Hand-over after the visit to the pool dealers' buying group

They want a cordless robotic pool cleaner for private owners of larger pools. These owners are tired of dragging a cable, and of skimming leaves by hand afterwards. It has to clean floor, walls and waterline, and also take floating leaves off the surface.

What we agreed:

- **Volume and cost:** 30,000 a year. Parts and assembly should stay under 450 euro.
- **Water:** pools to 3 m deep, chlorinated or salt, sealed to IP68 at that depth. Between runs it stands on a sunny deck.
- **Run time:** five hours on a charge in an ordinary floor clean. It must be full again overnight, within 8 hours, with no bare contacts for pool water to eat. The charging station is a separate job and will follow whatever we choose.
- **Pace:** at least 10 m a minute along the floor.
- **Suction:** at least 20 cubic metres an hour at full power.
- **Dirt:** room for 5 litres of wet leaves, about 2 kg. When the water is cloudy, the owner wants to catch dust down to 5 micrometres as well.
- **Size and weight:** it must fit the dealers' shelf bay, 560 mm long, 480 mm wide and 330 mm high, and weigh no more than 16 kg dry.
- **Lifting out:** owners pull it from the water with one hand, still full. Allow 240 N on whatever they hold.
- **Care:** the owner empties it without tools. A dealer must be able to free a blocked pump with a screwdriver, without opening anything that keeps electronics dry.

The buyers' main complaint about cordless cleaners is water in the electronics. The second is a machine that lies on the bottom with a flat battery or a jammed brush. How we get it up walls and up to the surface is left to us.

---

**What the pool asks**

At 3 m the water presses with 0.03 N/mm². Walls and surface set the weight: the robot must be almost weightless under water, yet not float by itself. I aim at a little over 14 kg for 14 litres displaced, trimmed to 0.4 kg heavy, about 4 N. Two stainless bars in the hull are cut to suit after the first tank test. Lifting puts 240 N on the handle and all that carries it.

**Getting along floor and wall**

Four separately driven wheels would need four motors, or gearing to the front. A toothed belt round two wheels on each side carries the drive forward and grips along its whole lower run. One 24 V gear motor a side gives 1 N m at 110 rpm. Its 14-tooth pinion runs inside the rear wheel's 56 teeth, so the wheel turns at 27.5 rpm. With 448 mm of belt a turn, that is 12.3 m a minute.

The cost aim decides how the brushes are driven. Motors of their own would add four sealed units. Instead, a 16-tooth gear in each wheel turns a brush half at 96 rpm, with its tips at about twice belt speed.

With a tenth lost in the gears, each rear wheel gets 3.6 N m. Two brush halves at 0.3 N m take 2 × 0.3 × 56/16 = 2.1 N m. The belt's own pull loads both wheels' bushes with 160 N each; at a friction of 0.15 that takes 2 × 0.15 × 160 N × 14.7 mm = 0.7 N m. The other 0.8 N m, at 71.3 mm radius, pull with 11 N a side. Against 22 N in all stand 4 N of weight, a few newtons of drag, and about 28 N for each 100 mm that rises out of the water.

The belt is TPU, moulded 1 % short. It pulls with about 80 N in each run and needs no tensioner. The wheels are acetal on polyethylene bushes and run wet; sealed ball bearings would cost more, and sand would wear their seals.

**Moving water, and staying on the wall**

One pump for the whole flow would need a bore of about 72 × √2 = 102 mm in the middle of the tail, where plugs and air tank belong. Two 72 mm pumps stand beside them and blow up through louvres, which presses the belts to the wall.

Each impeller has four blades that rise only 5 mm, to suit a 0.14 N m motor. Without slip the tip pitch of 30 mm would move 34 m³/h through both. I expect 25 to 28 at rated torque. At 26 m³/h the jets leave the slots at about 1 m/s, and 7.2 kg/s × 1 m/s gives 7 N. Suction under the hull helps, but without it the belts need a friction of 0.6 to hold 4 N. This needs an early trial.

**Two filters, one basket**

A 180 µm basket catches leaves and sand. A sleeve of nominal 5 µm stands round it and lifts out when full flow matters. A fleece of 3 µm would hold the flow to 17 to 18 m³/h, so this one must pass twice as much at the same pressure. The wider pores allow that: passage grows with their square, and (5/3)² = 2.8. One fine filter for everything would choke on leaves. Rubber flaps over the floor inlet keep the catch in when the basket is lifted.

**Up to the surface**

A piston could change the volume by 2 litres, but at 150 mm diameter it works against 0.03 × 17,700 = 530 N and needs a screw and a large sliding seal. Air is simpler. A 0.7 litre PET tank at 1.8 bar feeds four bladders. At 3 m it yields 0.7 × (2.8 − 1.3)/1.3 = 0.8 litre, so 8 N lift 4 N. Afloat, a pump fills the bladders to 2 litres through a membrane intake.

A 0.5 mm restrictor in the hose to each side slows the air that would run to the higher side, so that the robot comes up nearly level. Two closed-cell foam blocks, the longer in the nose, hold the trim.

A door in the nose then folds forward and opens a mouth 196 mm wide and 46 mm high. At 1 kPa of suction it needs 9 N × 19 mm = 0.17 N m, and its motor gives 0.3. The controller slows the pumps before it opens. Two small thrusters in the tail, about 3 N each, push the floating robot.

**One dry box**

Five hours at 50 W make 250 Wh, and 12 Wh are kept back for coming up: 28 cells of size 18650, 25.2 V and 262 Wh. Battery, main and driver boards, air pumps and drive motors share one box; sealing the whole hull would mean a far longer joint and a lid that the owner opens. The box is flame-retardant PBT-GF30. Water pushes on its cover with about 0.03 × 148 × 260 = 1.15 kN, which ribs up to 13 mm deep carry, at most with 5.6 N m / 170 mm³ = 33 MPa of the 100 that PBT-GF30 bears, and which helps the gasket.

Only two shafts leave the box. Each runs in a 608 bearing behind two lip seals. The peak tooth force is 1.5 N m / 14 mm = 107 N; even three times that at the overhung bearing is far below its static rating of over 1 kN.

Pumps, thrusters and door have bought sealed motors. Their leads, like those of key, charger and ranging heads, plug into M8 sockets on the cover, with a pin count or coding for each kind; pumps and thrusters share one. Leads inside lie in loops, so the cover lifts by 100 mm. Hoses pass through push-in unions. A potted inductive receiver sits on the hull floor, away from the cells, over a recess that centres it on the station.

**The pull on the handle**

The grip is PBT-GF30. Its two bosses stand 6 mm deep in sockets on the deck's towers: 120 N / (7.4 × 6.2 mm) = 2.6 MPa. A tower alone, loaded 103 mm above the deck, sees 12.4 N m / 472 mm³ = 26 MPa at its root; a web to the next post lowers that. The right socket is a slot, because grip and deck shrink differently over 282 mm.

**Materials and moulds**

At 30,000 a year moulds pay for nearly every plastic piece. Hull, deck and frames are PP-GF30, which takes up hardly any water. Shell and louvres are ASA for the sun, and screws are A4 stainless. Draft is 1° on most walls, and mould halves shut on each other at 3° where openings would otherwise need slides. Wheels, bushes, side frames and pinions are each one moulding for every position. Brush tubes are sawn from PVC pressure pipe and bored at the ends.

**Building and opening it**

The dry box is filled, closed and air-tested, then screwed into the chassis. The deck is built up separately with pumps, thrusters, tank and grip, and screwed on from below. Plugs and hoses go in from above, then the shell, filters, lid and rear panel. Frames, brushes, wheels, belts and covers come last.

To free a pump, the dealer takes off lid and rear panel, four shell screws, and both rear grilles with their bezels. He lays the panel down within the shell's opening, lifts the shell over it and turns the shell over its left flank onto the bench. Then the panel goes beside the robot too. The box stays shut, and key and flank heads stay plugged in.

The flank heads' lead needs about 0.35 m while the shell is lifted, and the key's about 0.5 m down to the bench. Run the short way they would have 0.25 and 0.2 m. So both lie in loops under the rear panel, which make them 0.5 and 0.6 m long.

**Check against the brief**

- Size: met, about 500 × 428 × 298 mm in a bay of 560 × 480 × 330.
- Mass: met, 14 + 0.4 = 14.4 kg dry, of 16 allowed.
- Pace: met, 12.3 m/min at rated speed against 10.
- Run time: to be tested. Five hours hold only at a mean of 50 W; with pumps and tracks at rated current, 9.9 Ah / 6.8 A gives 1.5 h. Brushes and bushes alone take 2.8/3.6 of the track motors' 2 A, about 39 W, and leave 11 W for pumps and boards; unless trials show less, the pack needs more cells.
- Charging: met on paper, 10.4 Ah / 2.6 A = 4 h plus the taper, of 8 h; no bare contacts.
- Suction: to be tested, 25 to 28 m³/h expected, and about 21 with the fine sleeve in. The sleeve passes 36 m³/h at 5 kPa, so at 20 it takes 5 × 20/36 = 2.8 kPa. The pumps would give 17.5 m³/h against 4.9 kPa in the sleeve and 26 against none, so at 20 they have about 4.9 × 6/8.5 = 3.5 kPa for it. That margin is small, and the flow has to be measured with the pumps.
- Dirt: met with the door shut, 5.1 litres to the rim; missed while skimming, as only 3.7 lie below the skimmer port. Another 1.3 litres would take a basket some 45 mm deeper, where the charging receiver lies, so before its mould is cut I ask the buyers whether 3.7 will do for skimming. If not, the receiver needs another place; the model doesn't have the deeper basket.
- Fine dust: met on paper by the fleece's nominal 5 µm; whether it really holds dust of that size is to be tested.
- IP68 at 3 m: to be tested.
- Walls, waterline and skimming: to be tested. At the waterline, 50 mm out of the water add 14 N, which the jets' 7 N can't hold; the suction under the hull has to be worked out, and if it is too weak, the inlet needs a closer skirt.
- Sun and salt: open. Lid and rear panel are PC-ABS and need a UV coat or ASA, the receiver's aluminium lid insulation from its A4 screws; the heat in pack and tank has to be measured.
- Coming up with a jammed brush or a flat battery: to be tested. Stored air lifts it without the tracks, but the air valve needs current, so the controller ends each run with 12 Wh left. They feed valve, air pump and boards, about 8 W in all, for 1.5 h.
- 240 N: to be tested; so far only sockets and towers are worked out, with 2.6 and 26 MPa of the 80 or so at which cool PP-GF30 breaks. Notches, sun-warm plastic, screws and the grip itself must follow.
- Emptying without tools: met, as latch, lid and basket work by hand.
- Pump access: met. The box stays shut, and no plug that keeps water off its contacts is undone: the leads of 0.5 and 0.6 m exceed the 0.35 and 0.5 m that shell and panel need.
- Cost: not costed; parts and assembly must be priced against 450 euro before moulds are ordered. Shared brush drive, plain bushes and common mouldings serve it.

Trade-offs I accept: the impellers want about 0.17 N m at 2,800 rpm, so rated torque holds them near 2,550. Afloat, the controller throttles pumps and thrusters, or they drown the mouth. It fills or empties the bladders in one go, since a part-filled robot rolls. But at 3 m the tank only part-fills them, so this stays open: if the restrictors don't keep it upright, they need a finer bore. Ranging heads look forward and left only.

design.py (build123d, millimetres) builds the pieces and their assembly, and ends with product, the parts list, where each made piece names the folder of its shop programs. Part 1 of 4:

FILE: design.py
"""Cordless tracked pool cleaner. The nose points to -x; z = 0 is the floor or wall that it runs on."""
import math
from functools import cache

from build123d import *


DRAFT = 1  # degrees, on all moulded walls
FINE_DRAFT = 0.6  # on teeth, ribs and running seats
SHUT_DRAFT = 3  # where the halves of a mould shut on each other
WALL = 2.5
CORNER_R, WALL_R, ROOT_R = 1.5, WALL / 2, 0.8  # inside corners: between the hull's walls, between other walls, at the roots of ribs
SIDES = (-1, 1)  # left, right

# Skin. One row is half a cross-section: x; the half-widths at FLANK_LEVELS; then (y, z) of shoulder, corner, ridge,
# slope and valley; then the height on the centre line. The surface is the B-spline of this net.
FLANK_LEVELS = (116, 160, 168, 176, 225)
SKIN_ROWS = [
    (-272, (177, 175, 174, 172, 169), (166, 246), (160, 256), (134, 259), (100, 262), (56, 264), 265),
    (-244, (180, 178, 177, 175, 172), (169, 256), (163, 272), (137, 277), (102, 281), (57, 283), 284),
    (-214, (182, 180, 179, 176, 173), (171, 262), (166, 282), (139, 288), (104, 291), (58, 293), 293),
    (-170, (183, 181, 180, 176, 173), (171, 264), (167, 286), (140, 292), (104, 295), (58, 297), 297),
    (-110, (184, 182, 181, 176, 173), (171, 265), (167, 288), (140, 295), (104, 297), (58, 298), 298),
    (-55, (185, 183, 182, 175, 172), (170, 265), (166, 288), (140, 294), (104, 296), (58, 296), 297),
    (-18, (186, 184, 183, 175, 171), (168, 264), (163, 286), (138, 291), (104, 292), (58, 293), 294),
    (10, (191, 189, 188, 183, 178), (174, 260), (163, 281), (138, 288), (104, 288), (58, 289), 290),
    (40, (199, 197, 196, 195, 192), (185, 253), (168, 277), (136, 289), (104, 285), (58, 285), 286),
    (95, (199, 197, 196, 195, 193), (189, 252), (170, 277), (132, 295), (98, 281), (58, 280), 281),
    (155, (199, 197, 196, 195, 193), (189, 249), (169, 273), (130, 290), (96, 276), (56, 275), 276),
    (196, (197, 195, 194, 193, 191), (186, 246), (165, 266), (128, 275), (94, 271), (55, 270), 271),
    (222, (190, 188, 187, 186, 184), (179, 245), (158, 261), (123, 268), (90, 268), (53, 268), 269),
    (239, (174, 172, 171, 170, 168), (164, 244), (146, 258), (114, 265), (84, 266), (49, 266), 267),
    (249, (146, 144, 143, 142, 140), (137, 243), (124, 255), (99, 262), (73, 263), (43, 263), 264),
    (252, (117, 116, 115, 114, 113), (111, 241), (102, 251), (82, 256), (60, 257), (36, 257), 257),
    (252.5, (101, 100, 99, 98, 97), (95, 238), (89, 246), (72, 250), (53, 251), (31, 251), 251),
]
TAIL_LEAN, TAIL_FROM, TAIL_TO = 1.5, 155, 222  # the tail leans forward by so many degrees; the lean fades in between these x
SKIN_WALL = 3


def polar(r, degrees):
    return r * math.cos(math.radians(degrees)), r * math.sin(math.radians(degrees))


def slope(degrees):
    return math.tan(math.radians(degrees))


def both_sides(half):
    """A closed outline (x, y, corner radius) from the corners of its half at +y."""
    return [*half, *[(x, -y, r) for x, y, r in reversed(half) if y]]


def oblong(x0, x1, y0, y1, r=0):
    return [(x0, y0, r), (x1, y0, r), (x1, y1, r), (x0, y1, r)]


def oval(x, y, length, width):
    return oblong(x - length / 2, x + length / 2, y - width / 2, y + width / 2, width / 2 - 0.5)


def figure(corners, grow=0.0):
    """The face inside corners (x, y, radius), grown outward all round."""
    points = [Vector(x, y) for x, y, _ in corners]
    hand = math.copysign(1, sum(a.cross(b).Z for a, b in zip(points, points[1:] + points[:1])))
    ends = []
    for k, (point, (_, _, r)) in enumerate(zip(points, corners)):
        come, go = (point - points[k - 1]).normalized(), (points[(k + 1) % len(points)] - point).normalized()
        turn = math.atan2(come.cross(go).Z, come.dot(go))
        outward = Vector(come.Y + go.Y, -come.X - go.X).normalized() * hand
        point = point + outward * (grow / math.cos(turn / 2))
        r = max(r + grow * hand * math.copysign(1, turn), 0.3) if r else 0
        reach = r * abs(math.tan(turn / 2))
        ends.append((point - come * reach, point + (go - come).normalized() * (r / math.cos(turn / 2) - r), point + go * reach, r, go))
    edges = []
    for (a, middle, b, r, go), following in zip(ends, ends[1:] + ends[:1]):
        assert (following[0] - b).dot(go) > 0, f"two corner radii run into each other at {b}"
        edges += [*([Edge.make_three_point_arc(a, middle, b)] if r else []), Edge.make_line(b, following[0])]
    face = Face(Wire(edges))
    return face if face.normal_at().Z > 0 else -face


def prism(corners, start, end, draft=DRAFT, grow=0.0, on=Plane.XY):
    """An outline drawn at the level start and extruded to end. It narrows on the way; a negative draft widens it."""
    if not draft:
        return Solid.extrude(on.offset(start) * figure(corners, grow), on.z_dir * (end - start))
    less = abs(end - start) * slope(draft)
    return Solid.make_loft([(on.offset(z) * figure(corners, g)).outer_wire() for z, g in ((start, grow), (end, grow - less))], ruled=True)


def peg(x, y, d, start, end, draft=DRAFT, on=Plane.XY):
    """A round boss, or the core pin of a hole: d at the level start, narrowing toward end."""
    base = Plane(on.from_local_coords((x, y, start)), on.x_dir, on.z_dir * math.copysign(1, end - start))
    length = abs(end - start)
    return Solid.make_cone(d / 2, d / 2 - length * slope(draft), length, base) if draft else Solid.make_cylinder(d / 2, length, base)


def turned(profile):
    """The solid of revolution about z of an outline (r, z)."""
    return Solid.revolve(Face(Wire.make_polygon([(r, 0, z) for r, z in profile])), 360, Axis.Z)


def inside_corners(builder, where=lambda at: True, hand=1):
    """The edges in which two faces meet in a sharp inside corner; where picks them by their middles."""
    beside, corners = {}, []
    for face in builder.faces():
        for edge in face.edges():
            beside.setdefault(edge, []).append(face)
    for edge, faces in beside.items():
        if len(faces) == 2 and where(at := edge @ 0.5) and hand * faces[0].normal_at(at).cross(faces[1].normal_at(at)).dot(edge % 0.5) < -0.3:
            corners.append(edge)
    return corners


def outside_corners(builder, where):
    return inside_corners(builder, where, -1)


def pocket(corners, floor, mouth, r, draft=DRAFT, grow=0.0):
    """The room of a pocket that opens by its draft, and whose floor meets its walls with the radius r."""
    room = prism(corners, floor, mouth, -draft, grow)
    return room.fillet(r, min(room.faces(), key=lambda face: abs(face.center().Z - floor)).edges())


def refined(row):
    """One step of cubic B-spline subdivision; both ends stay."""
    finer = [row[0]]
    for before, here, after in zip(row, row[1:], row[2:]):
        finer += [(before + here) / 2, (before + here * 6 + after) / 8]
    return [*finer, (row[-2] + row[-1]) / 2, row[-1]]


@cache
def skin(depth=0.0):
    """The solid body under the outer skin, or under a surface that lies so deep inside it."""
    net = []
    for x, widths, *rails, crown in SKIN_ROWS:
        lean = slope(TAIL_LEAN) * min(max((x - TAIL_FROM) / (TAIL_TO - TAIL_FROM), 0), 1)
        half = [*zip(widths, FLANK_LEVELS), *rails]
        net.append(refined([Vector(x - lean * (z - FLANK_LEVELS[0]), y, z) for y, z in [*half, (0, crown), *[(-y, z) for y, z in reversed(half)]]]))
    net = list(zip(*[refined(rail) for rail in zip(*net)]))
    count, tail = len(net[0]), Vector(1, 0, slope(TAIL_LEAN)).normalized()
    sections = []
    for i, row in enumerate(net):
        poles = []
        for k, point in enumerate(row):
            along = (net[min(i + 1, len(net) - 1)][k] - net[max(i - 1, 0)][k]).normalized()
            round_it = (row[min(k + 1, count - 1)] - point).normalized() if k == 0 else (point - row[k - 1]).normalized()
            if 0 < k < count - 1:
                round_it += (row[k + 1] - point).normalized()
            out = tail if i == len(net) - 1 else round_it.cross(along).normalized()
            poles.append(point - (Vector(0, out.Y, out.Z) if i == 0 else out) * depth)
        arch = Edge.make_bspline(poles, [0] * 3 + list(range(count - 2)) + [count - 3] * 3, 3)
        sections.append(Wire([arch, Edge.make_line(poles[-1], poles[0])]))
    return Solid.make_loft(sections)


def screw_boss(x, y, start, end, screw, on=Plane.XY):
    """A boss for a thread-forming screw, from its root at start to its free end."""
    return peg(x, y, 2 * screw + 0.4 + 2 * abs(end - start) * slope(FINE_DRAFT), start, end, FINE_DRAFT, on)


def pilot(x, y, mouth, floor, screw, on=Plane.XY):
    """The cored hole that a thread-forming screw cuts its thread in."""
    return peg(x, y, round(0.82 * screw, 1), mouth, floor, FINE_DRAFT, on)


def clearance(x, y, start, end, screw, on=Plane.XY):
    return peg(x, y, screw + 0.4, start, end, 0, on)


def rib(a, b, thickness, start, end, draft=FINE_DRAFT):
    """An upright wall from one place (x, y) to another, of that thickness at the level start."""
    a, b = Vector(a), Vector(b)
    across = (b - a).normalized().rotate(Axis.Z, 90) * thickness / 2
    return prism([(p.X, p.Y, 0) for p in (a - across, b - across, b + across, a + across)], start, end, draft)


def mirrored(points):
    """Each point (x, y) on the left and on the right."""
    return [(x, side * y) for x, y in points for side in SIDES]


def handed(side, *points):
    """Places (x, y) of the right side, on that side."""
    return [(x, side * y) for x, y in points]


def other_side(shape):
    return shape.mirror(Plane.XZ)


SMALL, MEDIUM, LARGE = 2.9, 3.5, 4.2  # thread-forming screws
LEFT, AFT = Plane.XZ, Plane.YZ  # outlines (x, z) at levels -y; outlines (y, z) at levels x

# Shell
SILL_Z, TAIL_SILL_Z = 158, 134
SILL = [(-300, SILL_Z, 0), (196, SILL_Z, 60), (238, TAIL_SILL_Z, 30), (300, TAIL_SILL_Z, 0), (300, 100, 0), (-300, 100, 0)]
BROW_X, BROW_CORNER_X, BROW_HALF, BROW_Z, BROW_RAKE = -249, -228, 168, 278, 12
SEAM = 0.5
TOP_FRONT_X, TOP_HALF, TOP_REAR_X = -239, 158, 207
TOP = both_sides([(TOP_FRONT_X, 0, 1100), (-222, TOP_HALF, 30), (-6, TOP_HALF, 90), (58, 104, 130), (135, 87, 150), (TOP_REAR_X, 85, 2)])
TOP_LOW, TOP_HIGH = 258, 305  # levels between which the top's openings are cut
GRIP_SEAM_X, GRIP_SEAM_SIDE_X, LID_SEAM_X = -208.5, -178, 55
TOP_LOUVRE = [(29, 136, 8), (41, 174, 10), (174, 174, 26), (191, 127, 10), (70, 127, 120)]
SIDE_LOUVRE = [(-49, 170, 1.5), (-14, 175, 30), (17, 208, 50), (27, 250, 12), (8, 259, 12), (-17, 259, 1.5), (-3, 234, 20), (-8, 210, 40)]
SCOOP = [(-130, 170.5, 0.5), (-44, 171.5, 1.5), (-10, 185, 1.5), (8, 230, 1.5), (0, 258, 1.5), (-27, 258, 1.5), (-44, 179, 1.5)]
WINDOW_L, WINDOW_H, WINDOW_Z = 48, 25, 183
WINDOWS = [(-150, 176.5), (142, 195.5)]  # on the left flank only: x, and how far out the face lies
JET_Y, JET_Z, JET_SEAT_X = 141, 212, 208
BEZEL_ROOT = [(-39, -35, 13), (50, -35, 32), (50, 35, 32), (-39, 35, 13)]  # about the jet's axis, outward positive
FRONT_LUG, REAR_LUG, LUG_Z, LUG_L = (-128, 149), (12, 126), 278, 16  # under the lid, so that the shell comes off from above
LUGS = mirrored([FRONT_LUG, REAR_LUG])
SPOILER_SCREWS, SPOILER_FOOT_Z = mirrored([(226, 88)]), 260
BOSS_DEPTH, SMALL_DEPTH = 11.5, 8.5  # of the pilot holes
BUMPER = oblong(-98, 98, TAIL_SILL_Z + 3, 149, 5)
TAIL_BAND = both_sides([(216, 92, 6), (246, 97, 3)])  # the sunk field between the jets: height, y
LOUVRE_FACE, UNDER_SKIN, LOUVRE_BACK = 1, SKIN_WALL + 0.1, 5.2  # depths under the skin


def ahead_of_brow():
    """All that lies ahead of the shell's front edge, which is bowed in plan and raked."""
    low, wide = 90, 220
    shift = (BROW_Z - low) * slope(BROW_RAKE)
    ends = [Vector(BROW_X + shift + (BROW_CORNER_X - BROW_X) * (y / BROW_HALF) ** 2, y, low) for y in (-wide, 0, wide)]
    far = [Vector(-340, y, low) for y in (wide, -wide)]
    plan = Wire([Edge.make_three_point_arc(*ends), *Wire.make_polygon([ends[2], *far, ends[0]], close=False).edges()])
    return Solid.extrude(Face(plan), Vector(-slope(BROW_RAKE), 0, 1) * 260)


def below_sill():
    return prism(SILL, -260, 260, 0, on=LEFT)


def top_opening(outline):
    return prism(outline, TOP_HIGH, TOP_LOW, FINE_DRAFT, grow=0.3)


def louvre_opening():
    return prism(SIDE_LOUVRE, 300, 150, 0, grow=0.1, on=LEFT)


def window_openings():
    return [prism(oval(x, WINDOW_Z, WINDOW_L, WINDOW_H), 300, y - 14, 0, grow=0.08, on=LEFT) for x, y in WINDOWS]


def scoop():
    """The shallow step ahead of the left side louvre, and the crease that runs forward from its tip."""
    return prism(SCOOP, 300, 150, 0, on=LEFT) - skin(LOUVRE_FACE)


def jet_opening(side):
    return prism([(side * (JET_Y + y), JET_Z + z, r) for y, z, r in BEZEL_ROOT], JET_SEAT_X, 300, -FINE_DRAFT, grow=0.2, on=AFT)


def tail_band():
    return prism([(y, z, r) for z, y, r in TAIL_BAND], 243, 300, 0, on=AFT) - skin(SEAM)


def spoiler_holes():
    return [peg(x, y, 9, TOP_HIGH, SPOILER_FOOT_Z, FINE_DRAFT) for x, y in SPOILER_SCREWS]


def lug_plan(x, y):
    return oblong(x - LUG_L / 2, x + LUG_L / 2, *sorted((y - math.copysign(7, y), math.copysign(200, y))), 1)


def lugs(top, low, grow=0.0):
    """The tabs that reach in from the edge of the lid's opening."""
    edge = prism(TOP, TOP_HIGH + 1, TOP_LOW - 2, FINE_DRAFT, grow=WALL + grow)
    return [prism(lug_plan(x, y), top, low, FINE_DRAFT, grow) & edge for x, y in LUGS]


def lid_opening():
    """The opening for the black top; it leaves the lugs standing."""
    return top_opening(TOP).cut(*lugs(LUG_Z + WALL, TOP_LOW - 1, 3))


def make_shell():
    with BuildPart() as shell:
        add(skin())
        add(prism(BUMPER, 245, 253.2, 20, on=AFT, grow=2.5))
        inside = [*[peg(x, y, 13.5, TOP_HIGH, SPOILER_FOOT_Z - WALL, FINE_DRAFT) for x, y in SPOILER_SCREWS], *lugs(TOP_HIGH, LUG_Z)]
        add(skin(SKIN_WALL).cut(*inside), mode=Mode.SUBTRACT)
        add([ahead_of_brow(), below_sill(), lid_opening(), top_opening(TOP_LOUVRE), other_side(top_opening(TOP_LOUVRE)),
             louvre_opening(), other_side(louvre_opening()), *window_openings(), *map(jet_opening, SIDES)], mode=Mode.SUBTRACT)
        add([scoop(), other_side(scoop()), tail_band()], mode=Mode.SUBTRACT)
        add([*[clearance(x, y, LUG_Z, LUG_Z + WALL, MEDIUM) for x, y in LUGS], *spoiler_holes(),
             *[clearance(x, y, SPOILER_FOOT_Z, SPOILER_FOOT_Z - WALL, MEDIUM) for x, y in SPOILER_SCREWS]], mode=Mode.SUBTRACT)
    return shell.part


# The black top: grip, lid and rear panel
GRIP_SLOT = both_sides([(-230, 0, 700), (-221, 88, 8), (-200, 88, 4), (-206.5, 0, 500)])
GRIP_COLLAR_Z = 268
GRIP_FLANGE = both_sides([(-247, 0, 700), (-234, 124, 4), (-222, 124, 1)])  # stiffens the bar that the robot hangs on; under the brow
GRIP_BOSS, GRIP_FOOT_Z, GRIP_PILOT_Z, GRIP_TAIL_Z = (-191, 141), 260, 285, LUG_Z - BOSS_DEPTH  # the boss stands in a socket of its tower
GRIP_PLAY = 1  # each way, at the right socket and at both tails
GRIP_EYE_D = 2 * MEDIUM + 0.7 + 2 * GRIP_PLAY
CATCH, CATCH_Z = oblong(-205.2, -202.7, -11, 11), 262  # the lip that the latch hooks under
HINGE_X, HINGE_Y, HINGE_Z, HINGE_PIN, HINGE_FORK, LID_OPEN = 88, 62, 273, 4, 4, 101
ARM_FOOT_Z, ARM_SCREW_XS, ARM_SCREW_OFF = 274, (14, 40), 7
ARM_SCREWS = [(x, side * HINGE_Y + ARM_SCREW_OFF) for side in SIDES for x in ARM_SCREW_XS]
LATCH_FOOT_Z, LATCH_SCREWS = 283, mirrored([(-191, 6)])
PANEL_REST, PANEL_REST_Z = (130, 58), 263
HOOK_X, HOOK_Y, HOOK_Z, HOOK_W, HOOK_BARB = 59.7, 76, 259.4, 11, 0.8  # the rear panel snaps under two posts; its tail lies under the spoiler
KEY_X, KEY_D, KEY_DISH_D, KEY_SEAT_Z, POD_EAR_Z, POD_SCREW_R = 122, 40, 56, 272, 265.5, 32
POD_SCREWS = [(KEY_X + polar(POD_SCREW_R, a)[0], polar(POD_SCREW_R, a)[1]) for a in (45, 135, 225, 315)]
BASKET_X, BASKET_L, BASKET_W, WELL_Z = -75, 142, 230, 250
BASKET = oblong(BASKET_X - BASKET_L / 2, BASKET_X + BASKET_L / 2, -BASKET_W / 2, BASKET_W / 2, 12)


def ahead_of_grip_seam(grow):
    return prism(both_sides([(GRIP_SEAM_X, 0, 480), (GRIP_SEAM_SIDE_X, 185, 0), (-300, 185, 0)]), 240, TOP_HIGH, 0, grow)


def grip_plan():
    return prism(TOP, TOP_HIGH, GRIP_COLLAR_Z, 0, grow=-SEAM) & ahead_of_grip_seam(-SEAM)


def lid_plan():
    return (prism(TOP, TOP_HIGH, WELL_Z, 0, grow=-2 * SEAM) & prism(oblong(-300, LID_SEAM_X - 2 * SEAM, -200, 200), 240, TOP_HIGH, 0)) - ahead_of_grip_seam(SEAM)


def rear_panel_plan():
    return prism(TOP, TOP_HIGH, WELL_Z, 0, grow=-SEAM) & prism(oblong(LID_SEAM_X + SEAM, 300, -200, 200), 240, TOP_HIGH, 0)


def grip_flange():
    return prism(GRIP_FLANGE, TOP_HIGH, GRIP_COLLAR_Z, 0)


def grip_tail(side):
    """An arm from the grip's boss to an eye on the next post, under the shell's lug."""
    boss, eye = handed(side, GRIP_BOSS, FRONT_LUG)
    return [rib(boss, eye, 3.4, TOP_HIGH, GRIP_TAIL_Z), peg(*eye, GRIP_EYE_D + 4.7, LUG_Z, GRIP_TAIL_Z, FINE_DRAFT)]


def tail_root(side):
    """Over the tail's top the arm widens toward the grip's skin."""
    return rib(*handed(side, GRIP_BOSS, FRONT_LUG), 3, LUG_Z, TOP_HIGH, -SHUT_DRAFT)


def make_grip():
    bosses, tails = mirrored([GRIP_BOSS]), [*grip_tail(-1), *grip_tail(1)]
    ribs = [rib(*handed(side, (x, 84), (GRIP_BOSS[0] + off, GRIP_BOSS[1])), 2.2, TOP_HIGH, GRIP_COLLAR_Z + 0.5) for side in SIDES for x, off in ((-219, -2.6), (-202.5, 2))]
    hanging, collar = [*ribs, *tails, *map(tail_root, SIDES)], prism(GRIP_SLOT, TOP_HIGH, GRIP_COLLAR_Z, grow=WALL)
    with BuildPart() as grip:
        add(grip_plan())
        add(skin(), mode=Mode.INTERSECT)
        add(grip_flange() & skin(UNDER_SKIN))
        add(skin(SKIN_WALL).cut(*hanging, collar, grip_flange()), mode=Mode.SUBTRACT)
        with BuildPart(mode=Mode.SUBTRACT) as under_flange:
            add(skin(LOUVRE_BACK) - collar)
            fillet(outside_corners(under_flange, lambda at: at.Z > LUG_Z and abs(at.X - GRIP_SEAM_X) < 25 and abs(at.Y) < 100), WALL_R)
            add(hanging, mode=Mode.SUBTRACT)
        add([part & skin(LOUVRE_FACE) for part in (prism(CATCH, TOP_HIGH, CATCH_Z, FINE_DRAFT, 0.2), *[screw_boss(x, y, TOP_HIGH, GRIP_FOOT_Z, MEDIUM) for x, y in bosses])])
        add([part & prism(oblong(-300, 0, -200, 200), GRIP_FOOT_Z, LUG_Z, 0) for part in tails])
        fillet(inside_corners(grip, lambda at: at.X > GRIP_BOSS[0] - 14.5 and 100 < abs(at.Y) < 120), ROOT_R)  # the roots of the ribs
        add([prism(GRIP_SLOT, TOP_HIGH, GRIP_COLLAR_Z - 1), *[pilot(x, y, GRIP_FOOT_Z, GRIP_PILOT_Z, MEDIUM) for x, y in bosses],
             *[peg(x, y, GRIP_EYE_D, GRIP_TAIL_Z, LUG_Z, FINE_DRAFT) for x, y in mirrored([FRONT_LUG])]], mode=Mode.SUBTRACT)
    return grip.part


def make_lid():
    seal_z = WELL_Z + WALL + 0.1
    with BuildPart() as lid:
        add(lid_plan())
        add(skin(), mode=Mode.INTERSECT)
        curtain = prism(BASKET, seal_z, TOP_HIGH, -FINE_DRAFT, grow=3.7) - prism(BASKET, seal_z, TOP_HIGH, FINE_DRAFT, grow=2.3)  # shuts the basket and holds it down
        curtain -= prism(oblong(BASKET_X - BASKET_L, BASKET_X, -1.5, 1.5), seal_z - 1, TOP_HIGH + 1, FINE_DRAFT)  # lets the air out from under the lid
        add(skin(SKIN_WALL).cut(curtain, *[screw_boss(x, y, TOP_HIGH, ARM_FOOT_Z, SMALL) for x, y in ARM_SCREWS],
                                *[screw_boss(x, y, TOP_HIGH, LATCH_FOOT_Z, SMALL) for x, y in LATCH_SCREWS]), mode=Mode.SUBTRACT)
        add([*[pilot(x, y, ARM_FOOT_Z, ARM_FOOT_Z + SMALL_DEPTH + (ARM_SCREW_XS[1] - x) / 8, SMALL) for x, y in ARM_SCREWS],
             *[pilot(x, y, LATCH_FOOT_Z, LATCH_FOOT_Z + SMALL_DEPTH, SMALL) for x, y in LATCH_SCREWS]], mode=Mode.SUBTRACT)
    return lid.part


def panel_hook(y):
    """It catches under the cap of its post; a finger frees it through the open lid."""
    x, z, tip = HOOK_X, HOOK_Z, HOOK_X - 0.1 - HOOK_BARB
    profile = [(x, TOP_HIGH, 0), (x + 2.6, TOP_HIGH, 0), (x + 2.1, z - 5, 0), (x + 0.8, z - 5, 0), (tip, z - 0.6, 0), (tip + 0.01, z, 0), (x, z, 0)]
    return prism(profile, -y - HOOK_W, -y + HOOK_W, 0, on=LEFT) & prism(oblong(x - 5, x + 8, y - HOOK_W / 2, y + HOOK_W / 2), z - 6, TOP_HIGH, -FINE_DRAFT)


def make_rear_panel():
    rests = [*[prism(oblong(x - 5, x + 5, y - 1.2, y + 1.2), TOP_HIGH - 15, PANEL_REST_Z, FINE_DRAFT) for x, y in mirrored([PANEL_REST])],
             *[prism(oblong(HOOK_X - 3.4, HOOK_X + 9, y - 1.1, y + 1.1), TOP_HIGH - 15, HOOK_Z + WALL + 0.1, FINE_DRAFT) for _, y in mirrored([(0, HOOK_Y - 8)])]]
    with BuildPart() as panel:
        add(rear_panel_plan())
        add(skin(), mode=Mode.INTERSECT)
        add(peg(KEY_X, 0, KEY_DISH_D, KEY_SEAT_Z, TOP_HIGH, -20) - skin(LOUVRE_FACE), mode=Mode.SUBTRACT)
        keepers = [prism(oblong(HINGE_X - 4, HINGE_X + 8, y - 1.1, y + 1.1), TOP_HIGH - 15, HINGE_Z + HINGE_PIN / 2 + 0.1, FINE_DRAFT)
                   for _, y in mirrored([(0, HINGE_Y - HINGE_FORK), (0, HINGE_Y + HINGE_FORK)])]  # close the hinge pins' cradles
        add(skin(SKIN_WALL).cut(*rests, *keepers, *map(panel_hook, (-HOOK_Y, HOOK_Y)), peg(KEY_X, 0, KEY_D + 6.4, TOP_HIGH, KEY_SEAT_Z),
                                *[screw_boss(x, y, TOP_HIGH, POD_EAR_Z, SMALL) for x, y in POD_SCREWS]), mode=Mode.SUBTRACT)
        add([peg(KEY_X, 0, KEY_D + 1.6, TOP_HIGH, KEY_SEAT_Z - 1), *[pilot(x, y, POD_EAR_Z, POD_EAR_Z + SMALL_DEPTH, SMALL) for x, y in POD_SCREWS]], mode=Mode.SUBTRACT)
    return panel.part


# Spoiler
SPOILER_X = TOP_REAR_X - 5
SPOILER = both_sides([(SPOILER_X, 127, 3), (246, 118, 13), (252, 0, 1400)])
SPOILER_Z, SPOILER_CROWN_R, SPOILER_SLOT = 277, 3000, oblong(-100, 100, 265.5, 273, 3)


def spoiler_crown(depth):
    """The room under the spoiler's crowned top, or under a surface so deep below it."""
    return peg(0, SPOILER_Z - SPOILER_CROWN_R, 2 * (SPOILER_CROWN_R - depth), 170, 290, 0, AFT)


def spoiler_slot():
    """The long recess under the trailing edge."""
    return prism(SPOILER_SLOT, 236, 290, -2, on=AFT) - prism(SPOILER, TOP_HIGH - 25, 259, 4, grow=-1.4)


def make_spoiler():
    with BuildPart() as spoiler:
        add(prism(SPOILER, TOP_HIGH - 25, 259, 4) & spoiler_crown(0))
        add(prism([(x, y, max(r, 7)) for x, y, r in SPOILER], TOP_HIGH - 25, 250, -1, grow=-WALL - 2) & spoiler_crown(WALL), mode=Mode.SUBTRACT)
        fillet(inside_corners(spoiler), WALL_R)
        add([skin(-0.15), spoiler_slot()], mode=Mode.SUBTRACT)
        add([screw_boss(x, y, SPOILER_Z - 3, SPOILER_FOOT_Z, MEDIUM) for x, y in SPOILER_SCREWS])
        add([pilot(x, y, SPOILER_FOOT_Z, SPOILER_FOOT_Z + BOSS_DEPTH, MEDIUM) for x, y in SPOILER_SCREWS], mode=Mode.SUBTRACT)
    return spoiler.part


# Louvres
PUMP_X, PUMP_Y, PUMP_PLATE_Z = 110, 116, 248
HOOD = [(-87, 5, 12), (-34, -43, 20), (34, -43, 20), (87, 5, 12), (78, 61.5, 15), (-78, 61.5, 15)]  # about the pump's axis, outward positive
SLOT_W, SLOT_PITCH, SLOT_Y, SLOT_RIB_X = 7, 10.4, 135, 112
SLOT_SPANS = [(42, 180), (42, 177), (45, 172), (50, 162)]
LOUVRE_TIP = oblong(48, 58, 125, SLOT_Y)  # the rim ends bluntly where the first slot runs out of it
SLAT_PITCH, SLAT_GAP, SLAT_LEAN, SLAT_X, SLAT_COUNT = 4.6, 2.4, 12, -32, 12


def on_left(outline):
    return [(x, -y, r) for x, y, r in outline]


def louvre_slots():
    slots = [oblong(a, b, SLOT_Y + k * SLOT_PITCH - SLOT_W / 2, SLOT_Y + k * SLOT_PITCH + SLOT_W / 2, 2)
             for k, (front, rear) in enumerate(SLOT_SPANS) for a, b in ((front, SLOT_RIB_X - 1.5), (SLOT_RIB_X + 1.5, rear))]
    return [prism(on_left(slot), PUMP_PLATE_Z + 4, TOP_HIGH, FINE_DRAFT, grow=0.3) for slot in slots]


def louvre_rim():
    return prism(SIDE_LOUVRE, 155, 200, 0, grow=3, on=LEFT)


def slat_gaps():
    lean = 50 * slope(SLAT_LEAN)
    with BuildPart() as gaps:
        with Locations([(SLAT_X + k * SLAT_PITCH, 0, JET_Z) for k in range(SLAT_COUNT)]):
            add(prism([(-lean, -50, 0), (SLAT_GAP - lean, -50, 0), (SLAT_GAP + lean, 50, 0), (lean, 50, 0)], 192, 158, grow=0.3, on=LEFT))
        add(prism(SIDE_LOUVRE, 191, 159, FINE_DRAFT, grow=-1.8, on=LEFT), mode=Mode.INTERSECT)
    return [gap for gap in gaps.solids() if gap.volume > 500]


@cache
def make_left_top_louvre():
    hood = [(PUMP_X + x, PUMP_Y + y, r) for x, y, r in HOOD]
    with BuildPart() as louvre:
        add(prism(on_left(hood), PUMP_PLATE_Z, TOP_HIGH) & skin(UNDER_SKIN + 0.1))
        add(prism(on_left(TOP_LOUVRE), PUMP_PLATE_Z + 4, TOP_HIGH, FINE_DRAFT, grow=-0.2) & skin(LOUVRE_FACE) - prism(on_left(LOUVRE_TIP), TOP_HIGH, PUMP_PLATE_Z))
        with BuildPart(mode=Mode.SUBTRACT) as room:
            add(prism(on_left(hood), PUMP_PLATE_Z - 1, TOP_HIGH, grow=-2) & skin(LOUVRE_BACK))
            fillet(outside_corners(room, lambda at: at.Z > PUMP_PLATE_Z), ROOT_R)
        add(louvre_slots(), mode=Mode.SUBTRACT)
    return louvre.part


def make_right_top_louvre():
    with BuildPart() as louvre:
        add(make_left_top_louvre())
        mirror(about=Plane.XZ, mode=Mode.REPLACE)
    return louvre.part


@cache
def make_left_side_louvre():
    with BuildPart() as louvre:
        add(louvre_rim() & skin(UNDER_SKIN))
        add(prism(SIDE_LOUVRE, 156, 200, 0, grow=-0.05, on=LEFT) & skin(LOUVRE_FACE))
        add(skin(LOUVRE_BACK), mode=Mode.SUBTRACT)
        add(slat_gaps(), mode=Mode.SUBTRACT)
    return louvre.part


def make_right_side_louvre():
    with BuildPart() as louvre:
        add(make_left_side_louvre())
        mirror(about=Plane.XZ, mode=Mode.REPLACE)
    return louvre.part


# Jet mouths. Drawn about the jet's axis z, from the seat on the duct; x points outward.
MOUTH_Z, MOUTH_TURN = 36.5, 10
MOUTH = oblong(-33, 33, -30, 30, 14)
MOUTH_TOP, GRILLE_SUNK, GRILLE_LIP = MOUTH_Z + 10, 0.4, 1.2
GRILLE_SLATS, GRILLE_SCREWS = (-15, 0, 15), [(-22.5, -21), (22.5, 21)]
JET_BORE, GUARD_BARS = 52, (-15, -5, 5, 15)  # the bars keep fingers from the propeller


def behind_mouth(depth):
    """All that lies ahead of the mouth's face, which is turned outward, less that depth."""
    return prism(oblong(-80, 80, -80, 80), -depth, -80, 0, on=Plane((0, 0, MOUTH_Z), x_dir=(1, 0, -slope(MOUTH_TURN)), z_dir=(slope(MOUTH_TURN), 0, 1)))


def bezel_body(depth):
    rim = [(-38, -34, 14), (33, -34, 18), (33, 34, 18), (-38, 34, 14)]
    return Solid.make_loft([figure(BEZEL_ROOT, -depth).outer_wire(), (Plane.XY.offset(MOUTH_TOP) * figure(rim, -depth)).outer_wire()], ruled=True) & behind_mouth(1.5 * depth)


def make_bezel():
    with BuildPart() as bezel:
        add(bezel_body(0))
        fillet(bezel.faces().sort_by(Axis.Z)[-1].edges(), 1.5)
        add(bezel_body(2), mode=Mode.SUBTRACT)
        add([prism(MOUTH, MOUTH_TOP, 20, grow=0.1) - behind_mouth(GRILLE_SUNK + GRILLE_LIP), prism(MOUTH, MOUTH_TOP, 20, grow=0.1 - GRILLE_LIP)], mode=Mode.SUBTRACT)
    return bezel.part


def grille_throat():
    return prism(MOUTH, MOUTH_TOP, WALL, grow=-GRILLE_LIP - 1.6)


def make_rear_grille():
    slats = [prism(oblong(-30.8, 30.8, y - 1.1, y + 1.1), WALL, MOUTH_TOP, FINE_DRAFT) for y in GRILLE_SLATS]
    bars = [prism(oblong(x - 0.9, x + 0.9, -30, 30), 0, WALL, 0) for x in GUARD_BARS]
    with BuildPart() as grille:
        add([prism(MOUTH, MOUTH_TOP, 0, grow=-GRILLE_LIP), prism(MOUTH, MOUTH_TOP, 20) - behind_mouth(GRILLE_SUNK + GRILLE_LIP)])  # the lip holds the bezel
        add(grille_throat(), mode=Mode.SUBTRACT)
        add(slats)
        fillet(inside_corners(grille, lambda at: at.Z < MOUTH_Z - 10), ROOT_R)
        add(behind_mouth(GRILLE_SUNK), mode=Mode.INTERSECT)
        add([peg(0, 0, JET_BORE - 1, 0, 2 * WALL).cut(*bars, *slats), *[clearance(x, y, 0, WALL, SMALL) for x, y in GRILLE_SCREWS]], mode=Mode.SUBTRACT)
    return grille.part


WINDOW_DEPTH, WINDOW_WALL = 6, 2


def make_sensor_window():
    outline = oval(0, 0, WINDOW_L, WINDOW_H)
    with BuildPart() as window:
        add(prism(outline, -WINDOW_DEPTH, 0, FINE_DRAFT, grow=0.05))
        fillet(window.faces().sort_by(Axis.Z)[-1].edges(), 0.8)
        add(prism(outline, -WINDOW_DEPTH, -WINDOW_WALL, grow=-WINDOW_WALL), mode=Mode.SUBTRACT)
    return window.part


# Tracks and wheels. Pieces of a track unit are drawn with z pointing outward from the robot's side.
TRACK_PITCH, WHEEL_TEETH, RUN_TEETH, TEETH_A_LUG = 7, 64, 49, 3
AXLE_X, AXLE_Z = RUN_TEETH * TRACK_PITCH / 2, 77
TRACK_TEETH, PITCH_R = 2 * RUN_TEETH + WHEEL_TEETH, WHEEL_TEETH * TRACK_PITCH / math.tau  # the belt bends about its middle, on this circle
BELT_T, TRACK_TOOTH_H = 3.8, 3
BELT_IN, BELT_OUT, TRACK_TOOTH_R = PITCH_R - BELT_T / 2, PITCH_R + BELT_T / 2, PITCH_R - BELT_T / 2 - TRACK_TOOTH_H
# The belt, Shore 95 A, is drawn as moulded. Stretched on, it takes the wheels' pitch and pulls with 80 N in each run;
# to jump the teeth it would have to grow by 1.8 %.
TRACK_STRETCH = 0.01
TRACK_X = AXLE_X - TRACK_TEETH * TRACK_PITCH * TRACK_STRETCH / 4
TRACK_Y, TRACK_W = 170, 42
GUIDE_Y, GUIDE_W, GUIDE_PLAY = 186.5, 3, 0.6  # a ridge round each wheel runs between the belt's two rows of teeth
COVER_R, COVER_Y, COVER_RIM = 65.5, 213, 7
RING_OUT, RING_IN, RING_T, RING_SUNK = 118, 88, 2.5, 1.5
RING_GATE_FLAT = 0.4  # a flat on the rim keeps the gate's vestige off the groove's wall
RING_HOOKS, RING_HOOK_W, RING_HOOK_L = (45, 135, 225, 315), 6.8, 7
RAIL_X, RAIL_OUT, RAIL_IN = 132, TRACK_TOOTH_R - 0.5, TRACK_TOOTH_R - 0.5 - WALL  # the frame's slide rails behind both runs
CLIP_XS, CLIP_Z, CLIP_W, CLIP_T, CLIP_Y, CLIP_BARB = (-120, -40, 40, 120), RAIL_IN - 1.9, 16, 2, 190, 0.8
HUB_CLIP_R, HUB_CLIP_W, HUB_CLIP_T = 22, 19, 1.6  # these catch behind the flange of each wheel's bush


def on_track(teeth):
    """The place on the track's centre line of wheels, so many teeth along; its y points out of the loop."""
    back, along = divmod(teeth * TRACK_PITCH * (1 - TRACK_STRETCH) + TRACK_X, 2 * TRACK_X + math.pi * PITCH_R)
    place = Pos(TRACK_X - along, 0) if along <= 2 * TRACK_X else Pos(-TRACK_X, 0) * Rot(Z=math.degrees((along - 2 * TRACK_X) / PITCH_R))
    return Rot(Z=180 * back) * place


def make_track():
    tooth = [(-1.6, BELT_IN + 0.5, 0), (-1, TRACK_TOOTH_R, 0), (1, TRACK_TOOTH_R, 0), (1.6, BELT_IN + 0.5, 0)]
    lug = [(-4.5, BELT_OUT - 0.6, 0), (4.5, BELT_OUT - 0.6, 0), (2.5, AXLE_Z, 0), (-2.5, AXLE_Z, 0)]
    groove = [GUIDE_Y - TRACK_Y + hand * (GUIDE_W / 2 + GUIDE_PLAY) for hand in SIDES]
    with BuildPart() as track:
        with BuildSketch():
            SlotCenterToCenter(2 * TRACK_X, 2 * BELT_OUT)
            SlotCenterToCenter(2 * TRACK_X, 2 * BELT_IN, mode=Mode.SUBTRACT)
        extrude(amount=TRACK_W)
        with Locations([on_track(k + 0.5) for k in range(TRACK_TEETH)]):
            add([prism(tooth, 0, groove[0], 0), prism(tooth, groove[1], TRACK_W, 0)])
        with Locations([on_track(k) for k in range(0, TRACK_TEETH, TEETH_A_LUG)]):
            add(prism(lug, 0, TRACK_W - 1.5, 0))
    return track.part


def clip_places():
    return [(x, side * CLIP_Z) for x in CLIP_XS for side in SIDES]


def bush_flange_z():
    """The inner face of a wheel bush's flange, under the cover's face."""
    return FRAME_Y + STUB_L - COVER_Y


def clip_windows(side):
    """The windows in the clips on that side of the cover."""
    z, hub_z = CLIP_Y - COVER_Y, bush_flange_z() - 0.05
    return [*[prism(oblong(x - 4.3, x + 4.3, z, z + 6), -side * (CLIP_Z - 3), -side * 120, 0, on=Plane.XZ) for x in CLIP_XS],
            *[prism(oblong(x - 6.5, x + 6.5, hub_z, hub_z + WALL + 0.6), -side * (HUB_CLIP_R - 3), -side * 120, 0, on=Plane.XZ) for x in (-AXLE_X, AXLE_X)]]


def make_side_cover():
    plan = oblong(-TRACK_X - COVER_R, TRACK_X + COVER_R, -COVER_R, COVER_R, COVER_R - 0.1)
    under, flange = -SKIN_WALL + 0.5, bush_flange_z()
    hub_clips = mirrored([(x, HUB_CLIP_R - CLIP_BARB + HUB_CLIP_T / 2) for x in (-AXLE_X, AXLE_X)])
    with BuildPart() as cover:
        add(prism(plan, -COVER_RIM, 0, 2))
        fillet(cover.faces().sort_by(Axis.Z)[-1].edges(), 2.5)
        add(prism(plan, -COVER_RIM, -SKIN_WALL, 2, grow=-WALL), mode=Mode.SUBTRACT)
        add([prism(oblong(x - 0.9, x + 0.9, -COVER_R + 1.5, COVER_R - 1.5), under, -COVER_RIM + 0.1) for x in (-90, -20, 20, 90)])
        add([prism(oblong(x - 0.9, x + 0.9, *sorted((side * (RAIL_IN - 9), side * (RAIL_IN - 0.05)))), under - 0.1, -COVER_RIM - 6, FINE_DRAFT)
             for x in (-104, 0, 104) for side in SIDES])  # they stand between the rails, and bear the cover's weight
        add([*[prism(oblong(x - CLIP_W / 2, x + CLIP_W / 2, y - CLIP_T / 2, y + CLIP_T / 2), under, CLIP_Y - COVER_Y - 4, FINE_DRAFT) for x, y in clip_places()],
             *[prism(oblong(x - HUB_CLIP_W / 2, x + HUB_CLIP_W / 2, y - HUB_CLIP_T / 2, y + HUB_CLIP_T / 2), under, flange - 3, FINE_DRAFT, 0.1) for x, y in hub_clips],
             *[prism(oblong(x - 0.9, x + 0.9, -8, 8), under, flange + WALL + 0.1) for x in [end * AXLE_X + hand * 14 for end in SIDES for hand in SIDES]]])  # the last rest on the bushes
        add([window for side in SIDES for window in clip_windows(side)], mode=Mode.SUBTRACT)
        with Locations((-TRACK_X, 0)):
            add(peg(0, 0, RING_OUT + 4.6, under, -RING_HOOK_L) - peg(0, 0, RING_OUT + 0.6, under, -RING_HOOK_L, -DRAFT))
            add(peg(0, 0, RING_OUT + 0.4, 0, -RING_SUNK) - peg(0, 0, RING_IN - 0.4, 0, -RING_SUNK, -DRAFT), mode=Mode.SUBTRACT)
            with Locations([Rot(Z=a) for a in RING_HOOKS]):
                add(prism(oblong(RING_OUT / 2 - 2.8, RING_OUT / 2 + 0.12, -3.6, 3.6), -RING_SUNK, -SKIN_WALL, 0), mode=Mode.SUBTRACT)
    return cover.part


def ring_hook(profile):
    """An outline (r, z) swept along the ring for the width of a hook, which tapers toward its tip."""
    swept = Rot(Z=-10) * Solid.revolve(Face(Wire.make_polygon([(r, 0, z) for r, z in profile])), 20, Axis.Z)
    return swept & prism(oblong(RING_OUT / 2 - 6, RING_OUT / 2 + 2.5, -RING_HOOK_W / 2, RING_HOOK_W / 2), 0, -RING_HOOK_L - 3, SHUT_DRAFT)


def make_wheel_ring():
    r, z = RING_OUT / 2, -RING_HOOK_L - 0.03
    hook = ring_hook([(r - 1.4, -RING_SUNK), (r, -RING_SUNK), (r + 0.06, z), (r + 0.8, z), (r + 0.8, z - 0.5), (r - 0.3, z - 2.2), (r - 1.3, z - 2.2)])
    with BuildPart() as ring:
        add(turned([(RING_IN / 2, -RING_SUNK), (RING_OUT / 2, -RING_SUNK), (RING_OUT / 2 - 0.05, RING_T - RING_SUNK - 0.4), (RING_OUT / 2 - 0.5, RING_T - RING_SUNK),
                    (RING_IN / 2 + 2, RING_T - RING_SUNK), (RING_IN / 2 + 0.03, 0)]))
        with Locations([Rot(Z=a) for a in RING_HOOKS]):
            add(hook)
        add(prism(oblong(-r, r, -r - 2, RING_GATE_FLAT - r), -RING_SUNK, RING_T, -DRAFT), mode=Mode.SUBTRACT)
    return ring.part


# Gears, side frames and brushes
MODULE, PRESSURE_ANGLE, BACKLASH = 2, 20, 0.3
RING_TEETH, PINION_TEETH, BRUSH_TEETH = 56, 14, 16
PINION_ANGLE, BRUSH_ANGLE = 145, -54  # from the rear wheel's axis, from +x toward +z
PINION_OFF = polar(MODULE * (RING_TEETH - PINION_TEETH) / 2, PINION_ANGLE)
BRUSH_OFF = polar(MODULE * (RING_TEETH - BRUSH_TEETH) / 2, BRUSH_ANGLE)
DRIVE_X, DRIVE_Z = AXLE_X + PINION_OFF[0], AXLE_Z + PINION_OFF[1]
BRUSH_X, BRUSH_Z = AXLE_X + BRUSH_OFF[0], AXLE_Z + BRUSH_OFF[1]
FRAME_Y, FRAME_T, FRAME_R, FRAME_RIM = 168, 3, 69, 10.5  # the frame's outer face is z = 0 of frame, wheel and gears
FRAME = oblong(-AXLE_X - FRAME_R, AXLE_X + FRAME_R, -FRAME_R, FRAME_R, FRAME_R - 0.1)
BARB_Z, BARB_W, RAIL_END = CLIP_Y - FRAME_Y + 0.03, 8, COVER_Y - COVER_RIM - FRAME_Y
FRAME_SCREWS = [(-190, 35), (190, 35), (0, 22), (-85, -32), (85, -32)]  # x, and height over the axles
FRAME_HOLE, NOSE_D = 5, 24  # the frame centres itself on the seal housing's nose, which holds pinion and wheel at their distance
BAY_L, BAY_H, BAY_Z, BAY_SPIGOT_UP = 194, 100, (3.8, 37.7), 43  # the bladder that lies between the wheels
STUB_D, STUB_L, STUB_WALL, HUB_BORE = 24, 30, 2.7, 29.6
STUB_RIB_T, STUB_RIB_Z = 2.2, -FRAME_RIM
STUB_RIBS = (0, 35, 90, 120, 210, 240, BRUSH_ANGLE)  # angles of the ribs that bear the track's pull on a stub axle, clear of seal housing and chassis boss
WEB_Z, WEB_T, WHEEL_RIM_R, WHEEL_RIM_Z = GUIDE_Y - FRAME_Y - GUIDE_W / 2, GUIDE_W, 63.3, (2, 37)
DRIVE_SHAFT_D, DRIVE_SHAFT_END, DRIVE_PIN_D, DRIVE_PIN_L, DRIVE_PIN_Z = 8, 10, 3, 18, 1.8  # the cross pin bears on the pinion with 10 MPa at the peak
BUSH_D, BUSH_OD, BUSH_L, BUSH_FLANGE = 16, 18, 17, 24  # flanged plain bush 16 x 18 x 17
FIN_PRESS, FIN_STRETCH = 0.5, 1.2  # the fitted fins reach so far past the track line, and bend on floor and wall; their ring is moulded so much smaller in radius
BRUSH_R, BRUSH_GAP, BRUSH_END, BRUSH_HEX, BRUSH_HEX_L = BRUSH_Z + FIN_PRESS, 0.3, 147.7, 12, 18
TUBE_D, TUBE_WALL, TUBE_SEAT_D, CAP_T, CAP_PLUG = 50, 2.4, 45.5, 2.5, 14  # pipe to EN ISO 1452, whose bore is 44.2 to 45.4; its ends are bored for the caps
TUBE_L = BRUSH_END - BRUSH_GAP - 2 * CAP_T
FIN_RINGS, FINS, FIN_REST, SPINDLE_D, SPINDLE_L, SPINDLE_CHAMFER = 4, 12, 4.5, 8, 258, 1

def gear_outline(teeth, root, tip, thicker, z):
    """Involute teeth between two radii, each flank moved out by thicker; a tooth points along x."""
    pitch_r = MODULE * teeth / 2
    base = pitch_r * math.cos(math.radians(PRESSURE_ANGLE))
    involute = lambda r: math.tan(a := math.acos(min(base / r, 1))) - a
    half = lambda r: math.degrees(math.pi / (2 * teeth) + thicker / base + involute(pitch_r) - involute(r))
    foot = max(root, base + 0.05)
    edges = []
    for k in range(teeth):
        at = lambda r, hand, tooth=k: Vector(*polar(r, tooth * 360 / teeth + hand * half(max(r, foot))), z)
        flank = [foot, (foot + tip) / 2, tip]
        edges += [Edge.make_line(at(root, -1), at(foot, -1))] if foot > root else []
        edges += [Edge.make_three_point_arc(*[at(r, -1) for r in flank]), Edge.make_line(at(tip, -1), at(tip, 1)), Edge.make_three_point_arc(*[at(r, 1) for r in flank[::-1]])]
        edges += [Edge.make_line(at(foot, 1), at(root, 1))] if foot > root else []
        edges += [Edge.make_line(at(root, 1), at(root, -1, k + 1))]
    return Wire(edges)


def gear(teeth, start, end, addendum=1.0, dedendum=1.25, thicker=-BACKLASH / 4):
    """A spur gear that narrows by its draft from start to end."""
    r, less = MODULE * teeth / 2, abs(end - start) * slope(FINE_DRAFT)
    return Solid.make_loft([gear_outline(teeth, r - dedendum * MODULE - d, r + addendum * MODULE - d, thicker - d, z) for z, d in ((start, 0), (end, less))], ruled=True)


def d_bore(d, flat, start, end):
    """A bore for a shaft with a flat, which lies that far from the axis. It fits at its floor, start, and opens toward end."""
    return peg(0, 0, d, start, end, -FINE_DRAFT) - prism(oblong(flat, 2 * d, -2 * d, 2 * d), start, end, FINE_DRAFT)


def hexagon(across):
    return [(*polar(across / math.sqrt(3), 60 * k), 0) for k in range(6)]


def under_barbs():
    """The room under each barb of the frame, which the steel reaches through a window."""
    before_rails = prism(oblong(-RAIL_X, RAIL_X, -RAIL_IN - 0.3, RAIL_IN + 0.3), BARB_Z, -FRAME_T, -FINE_DRAFT)
    return [prism(oblong(x - BARB_W / 2, x + BARB_W / 2, *sorted((math.copysign(CLIP_Z - 0.5, y), math.copysign(RAIL_OUT, y)))), BARB_Z, -FRAME_T, -SHUT_DRAFT) & before_rails
            for x, y in clip_places()]


def stub_ribs(end):
    """A collar that carries a stub axle on through the plate, and the ribs that run from it to the rim and to the wall between the rails."""
    field = prism(oblong(BAY_L / 2, AXLE_X + FRAME_R, -FRAME_R, FRAME_R), 0, STUB_RIB_Z) & prism(FRAME, 0, STUB_RIB_Z, grow=-1.5)
    ribs = [Pos(AXLE_X, 0) * rib((0, 0), polar(2 * FRAME_R, a), STUB_RIB_T, -FRAME_T, STUB_RIB_Z) & field for a in STUB_RIBS]
    return [part if end > 0 else part.mirror(Plane.YZ) for part in (peg(AXLE_X, 0, STUB_D, -FRAME_T, STUB_RIB_Z, FINE_DRAFT), *ribs)]


def make_side_frame():
    brushes = [(end * BRUSH_X, BRUSH_OFF[1]) for end in SIDES]
    drives = [(end * DRIVE_X, PINION_OFF[1]) for end in SIDES]
    fence, tip = BAY_L / 2 + 0.3, CLIP_Z + CLIP_T / 2 - 0.25 - CLIP_BARB
    barb = [(RAIL_IN + 1, BARB_Z, 0), (tip, BARB_Z, 0), (tip, BARB_Z + 0.6, 0), (RAIL_IN + 1, BARB_Z + 5.6, 0)]
    with BuildPart() as frame:
        add(prism(FRAME, -FRAME_RIM, 0))
        add(prism(FRAME, -FRAME_RIM, -FRAME_T, grow=-WALL), mode=Mode.SUBTRACT)
        add([prism(oblong(x - 1, x + 1, -FRAME_R + 1.5, FRAME_R - 1.5), -FRAME_T, 1 - FRAME_RIM) for x in (-105, -30, 30, 105)])
        add([rib((-AXLE_X, 0), (AXLE_X, 0), STUB_RIB_T, -FRAME_T, STUB_RIB_Z), *stub_ribs(-1), *stub_ribs(1)])
        add([peg(x, y, BUSH_OD + 6, -FRAME_T, 1 - BUSH_L - 2, FINE_DRAFT) for x, y in brushes])
        fillet(inside_corners(frame, lambda at: at.Z > 2 - FRAME_RIM), WALL_R)
        for side in SIDES:  # a rail on its gussets, and a wall that props both rails and keeps the bladder from the wheel
            add([prism(oblong(-RAIL_X, RAIL_X, *sorted((side * RAIL_IN, side * RAIL_OUT)), 1), RAIL_END, 0, -FINE_DRAFT),
                 *[prism(oblong(x - 0.7, x + 0.7, *sorted((side * (BAY_H / 2 + 0.6), side * (RAIL_IN + 1)))), RAIL_END - 8, 0, -FINE_DRAFT) for x in (-65, -15, 15, 65)],
                 prism(oblong(*sorted((side * (fence + 0.3), side * (fence + 2))), -RAIL_IN - 1, RAIL_IN + 1), RAIL_END - 0.5, 0, -FINE_DRAFT)])
        fillet(inside_corners(frame, lambda at: -1 < at.Z < RAIL_END - 10), WALL_R)
        for x in (-AXLE_X, AXLE_X):  # stub axles, with two keys for the bush
            add([peg(x, 0, STUB_D, 0, STUB_L, FINE_DRAFT), prism(oblong(x - STUB_D / 2 - 1.8, x + STUB_D / 2 + 1.8, -1.5, 1.5), 0, 6, FINE_DRAFT)])
            add([peg(x, 0, STUB_D - 2 * STUB_WALL, -FRAME_T, z, draft) for z, draft in ((STUB_L - 3, FINE_DRAFT), (STUB_RIB_Z, -FINE_DRAFT))], mode=Mode.SUBTRACT)
            add(screw_boss(x, 0, STUB_L - 3, STUB_L - 14, LARGE))
            add(pilot(x, 0, STUB_L, STUB_L - BOSS_DEPTH, LARGE), mode=Mode.SUBTRACT)
        add([*[peg(x, y, BUSH_OD - 0.08, 0, -BUSH_L - 2, 0) for x, y in brushes], *[peg(x, y, NOSE_D + 0.1, 0, -FRAME_T, 0) for x, y in drives],
             *[peg(x, y, NOSE_D + 1.3, -FRAME_T, 0.7 - FRAME_T, 45) for x, y in drives], *[peg(x, y, FRAME_HOLE, 0, -FRAME_T, 0) for x, y in FRAME_SCREWS],
             peg(0, BAY_SPIGOT_UP, 8, 0, -FRAME_T, 0), *under_barbs()], mode=Mode.SUBTRACT)
        add([prism([(math.copysign(v, y), z, 0) for v, z, _ in barb], x - BARB_W / 2, x + BARB_W / 2, 0, on=Plane.YZ) for x, y in clip_places()])
    return frame.part


def make_wheel():
    middle, hub_end = WEB_Z + WEB_T / 2, STUB_L - 0.3

    def tread(z):
        less, step = abs(z - middle) * slope(FINE_DRAFT), 360 / WHEEL_TEETH
        root, tip = TRACK_TOOTH_R - 0.3 - less, BELT_IN - 0.03 - less
        corners = [(root, -2 + less), (tip, -1.6 + less), (tip, 1.6 - less), (root, 2 - less)]
        return Wire.make_polygon([(*polar(r, (k + 0.5) * step + math.degrees(w / r)), z) for k in range(WHEEL_TEETH) for r, w in corners])

    with BuildPart() as wheel:
        add(Solid.make_loft([tread(z) for z in (WHEEL_RIM_Z[0], middle, WHEEL_RIM_Z[1])], ruled=True))
        add([peg(0, 0, 2 * BELT_IN - 0.6, middle, middle + hand * GUIDE_W / 2) for hand in SIDES])
        add([peg(0, 0, 2 * WHEEL_RIM_R, WEB_Z, WHEEL_RIM_Z[0], -FINE_DRAFT), peg(0, 0, 2 * WHEEL_RIM_R, WEB_Z + WEB_T, WHEEL_RIM_Z[1], -FINE_DRAFT)], mode=Mode.SUBTRACT)
        inner_teeth = gear(RING_TEETH, 3, WEB_Z, 1.3, 0.65, BACKLASH / 4 + 0.15)
        add(peg(0, 0, MODULE * RING_TEETH + 9.6, WEB_Z, 3, FINE_DRAFT) - inner_teeth)
        add([peg(0, 0, HUB_BORE + 6, WEB_Z, 0.3, FINE_DRAFT), peg(0, 0, HUB_BORE + 6.4, WEB_Z, hub_end, FINE_DRAFT)])
        fillet(inside_corners(wheel, lambda at: math.hypot(at.X, at.Y) < HUB_BORE), CORNER_R)
        with PolarLocations(0, 6):
            add(prism(oblong(HUB_BORE / 2 + 1, WHEEL_RIM_R + 1, -1, 1), WEB_Z + WEB_T, WEB_Z + 9))
        with PolarLocations(41, 6, start_angle=30):  # lets sand and water out
            add(prism(oval(0, 0, 22, 9), WEB_Z, WEB_Z + WEB_T, 0), rotation=(0, 0, 90), mode=Mode.SUBTRACT)
        add(peg(0, 0, HUB_BORE, 0, STUB_L, -FINE_DRAFT), mode=Mode.SUBTRACT)
        with Locations((0, 0, 0.3)):
            add(peg(0, 0, HUB_BORE + 1.2, 0, 0.7, 45), mode=Mode.SUBTRACT)
    return wheel.part


def make_wheel_bush():
    with BuildPart() as bush:
        add([peg(0, 0, HUB_BORE - 0.3, 0.2, STUB_L, -FINE_DRAFT), peg(0, 0, 2 * HUB_CLIP_R, STUB_L, STUB_L + WALL, 30)])  # the cone leads the cover's clips on
        chamfer(bush.faces().sort_by(Axis.Z)[0].edges(), 0.6)
        add([peg(0, 0, STUB_D + 0.3, 0, STUB_L, FINE_DRAFT), prism(oblong(-20, 20, -1.65, 1.65), 0, 6.5, FINE_DRAFT),
             clearance(0, 0, STUB_L, STUB_L + WALL, LARGE)], mode=Mode.SUBTRACT)
    return bush.part


def make_pinion():
    face, back, web, half = 3, WEB_Z - 1, DRIVE_SHAFT_END, DRIVE_PIN_D / 2 + 0.03
    with BuildPart() as pinion:
        add(gear(PINION_TEETH, face, back))
        add([peg(0, 0, 19, face, web), peg(0, 0, 18.6, back, web + WALL)], mode=Mode.SUBTRACT)
        add([peg(0, 0, DRIVE_SHAFT_D + 5, web, 0, FINE_DRAFT), prism(oblong(-10.7, 10.7, -half - WALL, half + WALL, 2), web, 0, FINE_DRAFT)])
        add([peg(0, 0, DRIVE_SHAFT_D + 0.03, web, 0, -FINE_DRAFT), peg(0, 0, 4.3, web, web + WALL, 0),
             prism(oblong(-DRIVE_PIN_L / 2 - 0.2, DRIVE_PIN_L / 2 + 0.2, -half, half), web - 3, 0, -0.5)], mode=Mode.SUBTRACT)  # the slot for the cross pin
    return pinion.part


def make_brush_gear():
    face, back, shoulder = 1.2, WEB_Z - 0.4, BRUSH_END - FRAME_Y
    with BuildPart() as brush_gear:
        add([gear(BRUSH_TEETH, face, back), peg(0, 0, BUSH_D - 0.25, face, shoulder, FINE_DRAFT), prism(hexagon(BRUSH_HEX), shoulder, shoulder - BRUSH_HEX_L, FINE_DRAFT)])
        chamfer(brush_gear.faces().sort_by(Axis.Z)[0].edges(), 0.8)
        add([peg(0, 0, 22.6, back, face + 3), peg(0, 0, 10.6, face + 3, shoulder + 3, FINE_DRAFT), peg(0, 0, 7, shoulder + 3, shoulder - BRUSH_HEX_L + 3, FINE_DRAFT)], mode=Mode.SUBTRACT)
    return brush_gear.part


def make_brush_tube():
    with BuildPart() as tube:
        with BuildSketch():
            Circle(TUBE_D / 2)
            Circle(TUBE_D / 2 - TUBE_WALL, mode=Mode.SUBTRACT)
        extrude(amount=TUBE_L)
        add([peg(0, 0, TUBE_SEAT_D, end, end + way * (CAP_PLUG + 1), 0) for end, way in ((0, 1), (TUBE_L, -1))], mode=Mode.SUBTRACT)
    return tube.part


def make_brush_cap():
    bore, hub = TUBE_SEAT_D, -BRUSH_HEX_L - 0.4
    with BuildPart() as cap:
        add([peg(0, 0, TUBE_D + 4, -CAP_T, 0), peg(0, 0, bore - 0.1, -CAP_T, -CAP_T - CAP_PLUG, FINE_DRAFT)])
        chamfer(cap.faces().sort_by(Axis.Z)[0].edges(), 0.7)
        add(peg(0, 0, bore - 4.6, -CAP_T - CAP_PLUG, -CAP_T, FINE_DRAFT), mode=Mode.SUBTRACT)
        add([peg(0, 0, BRUSH_HEX + 6, -CAP_T, hub - WALL, FINE_DRAFT), peg(0, 0, SPINDLE_D + 4.6, hub - WALL, hub - 9, FINE_DRAFT)])
        fillet(inside_corners(cap, lambda at: math.hypot(at.X, at.Y) < bore / 2 - 1), WALL_R)
        with PolarLocations(0, 3):
            add(prism(oblong(8, bore / 2 - 1.5, -0.9, 0.9), -CAP_T + 0.5, 2 - CAP_PLUG, FINE_DRAFT))
        add([prism(hexagon(BRUSH_HEX + 0.25), 0, hub, FINE_DRAFT), peg(0, 0, SPINDLE_D + 0.2, hub, hub - 9, -FINE_DRAFT)], mode=Mode.SUBTRACT)
        add([peg(*polar(bore / 2 - 7.5, a), 6, 0, -CAP_T, 0) for a in range(30, 360, 60)], mode=Mode.SUBTRACT)  # the tube floods and drains through these
    return cap.part
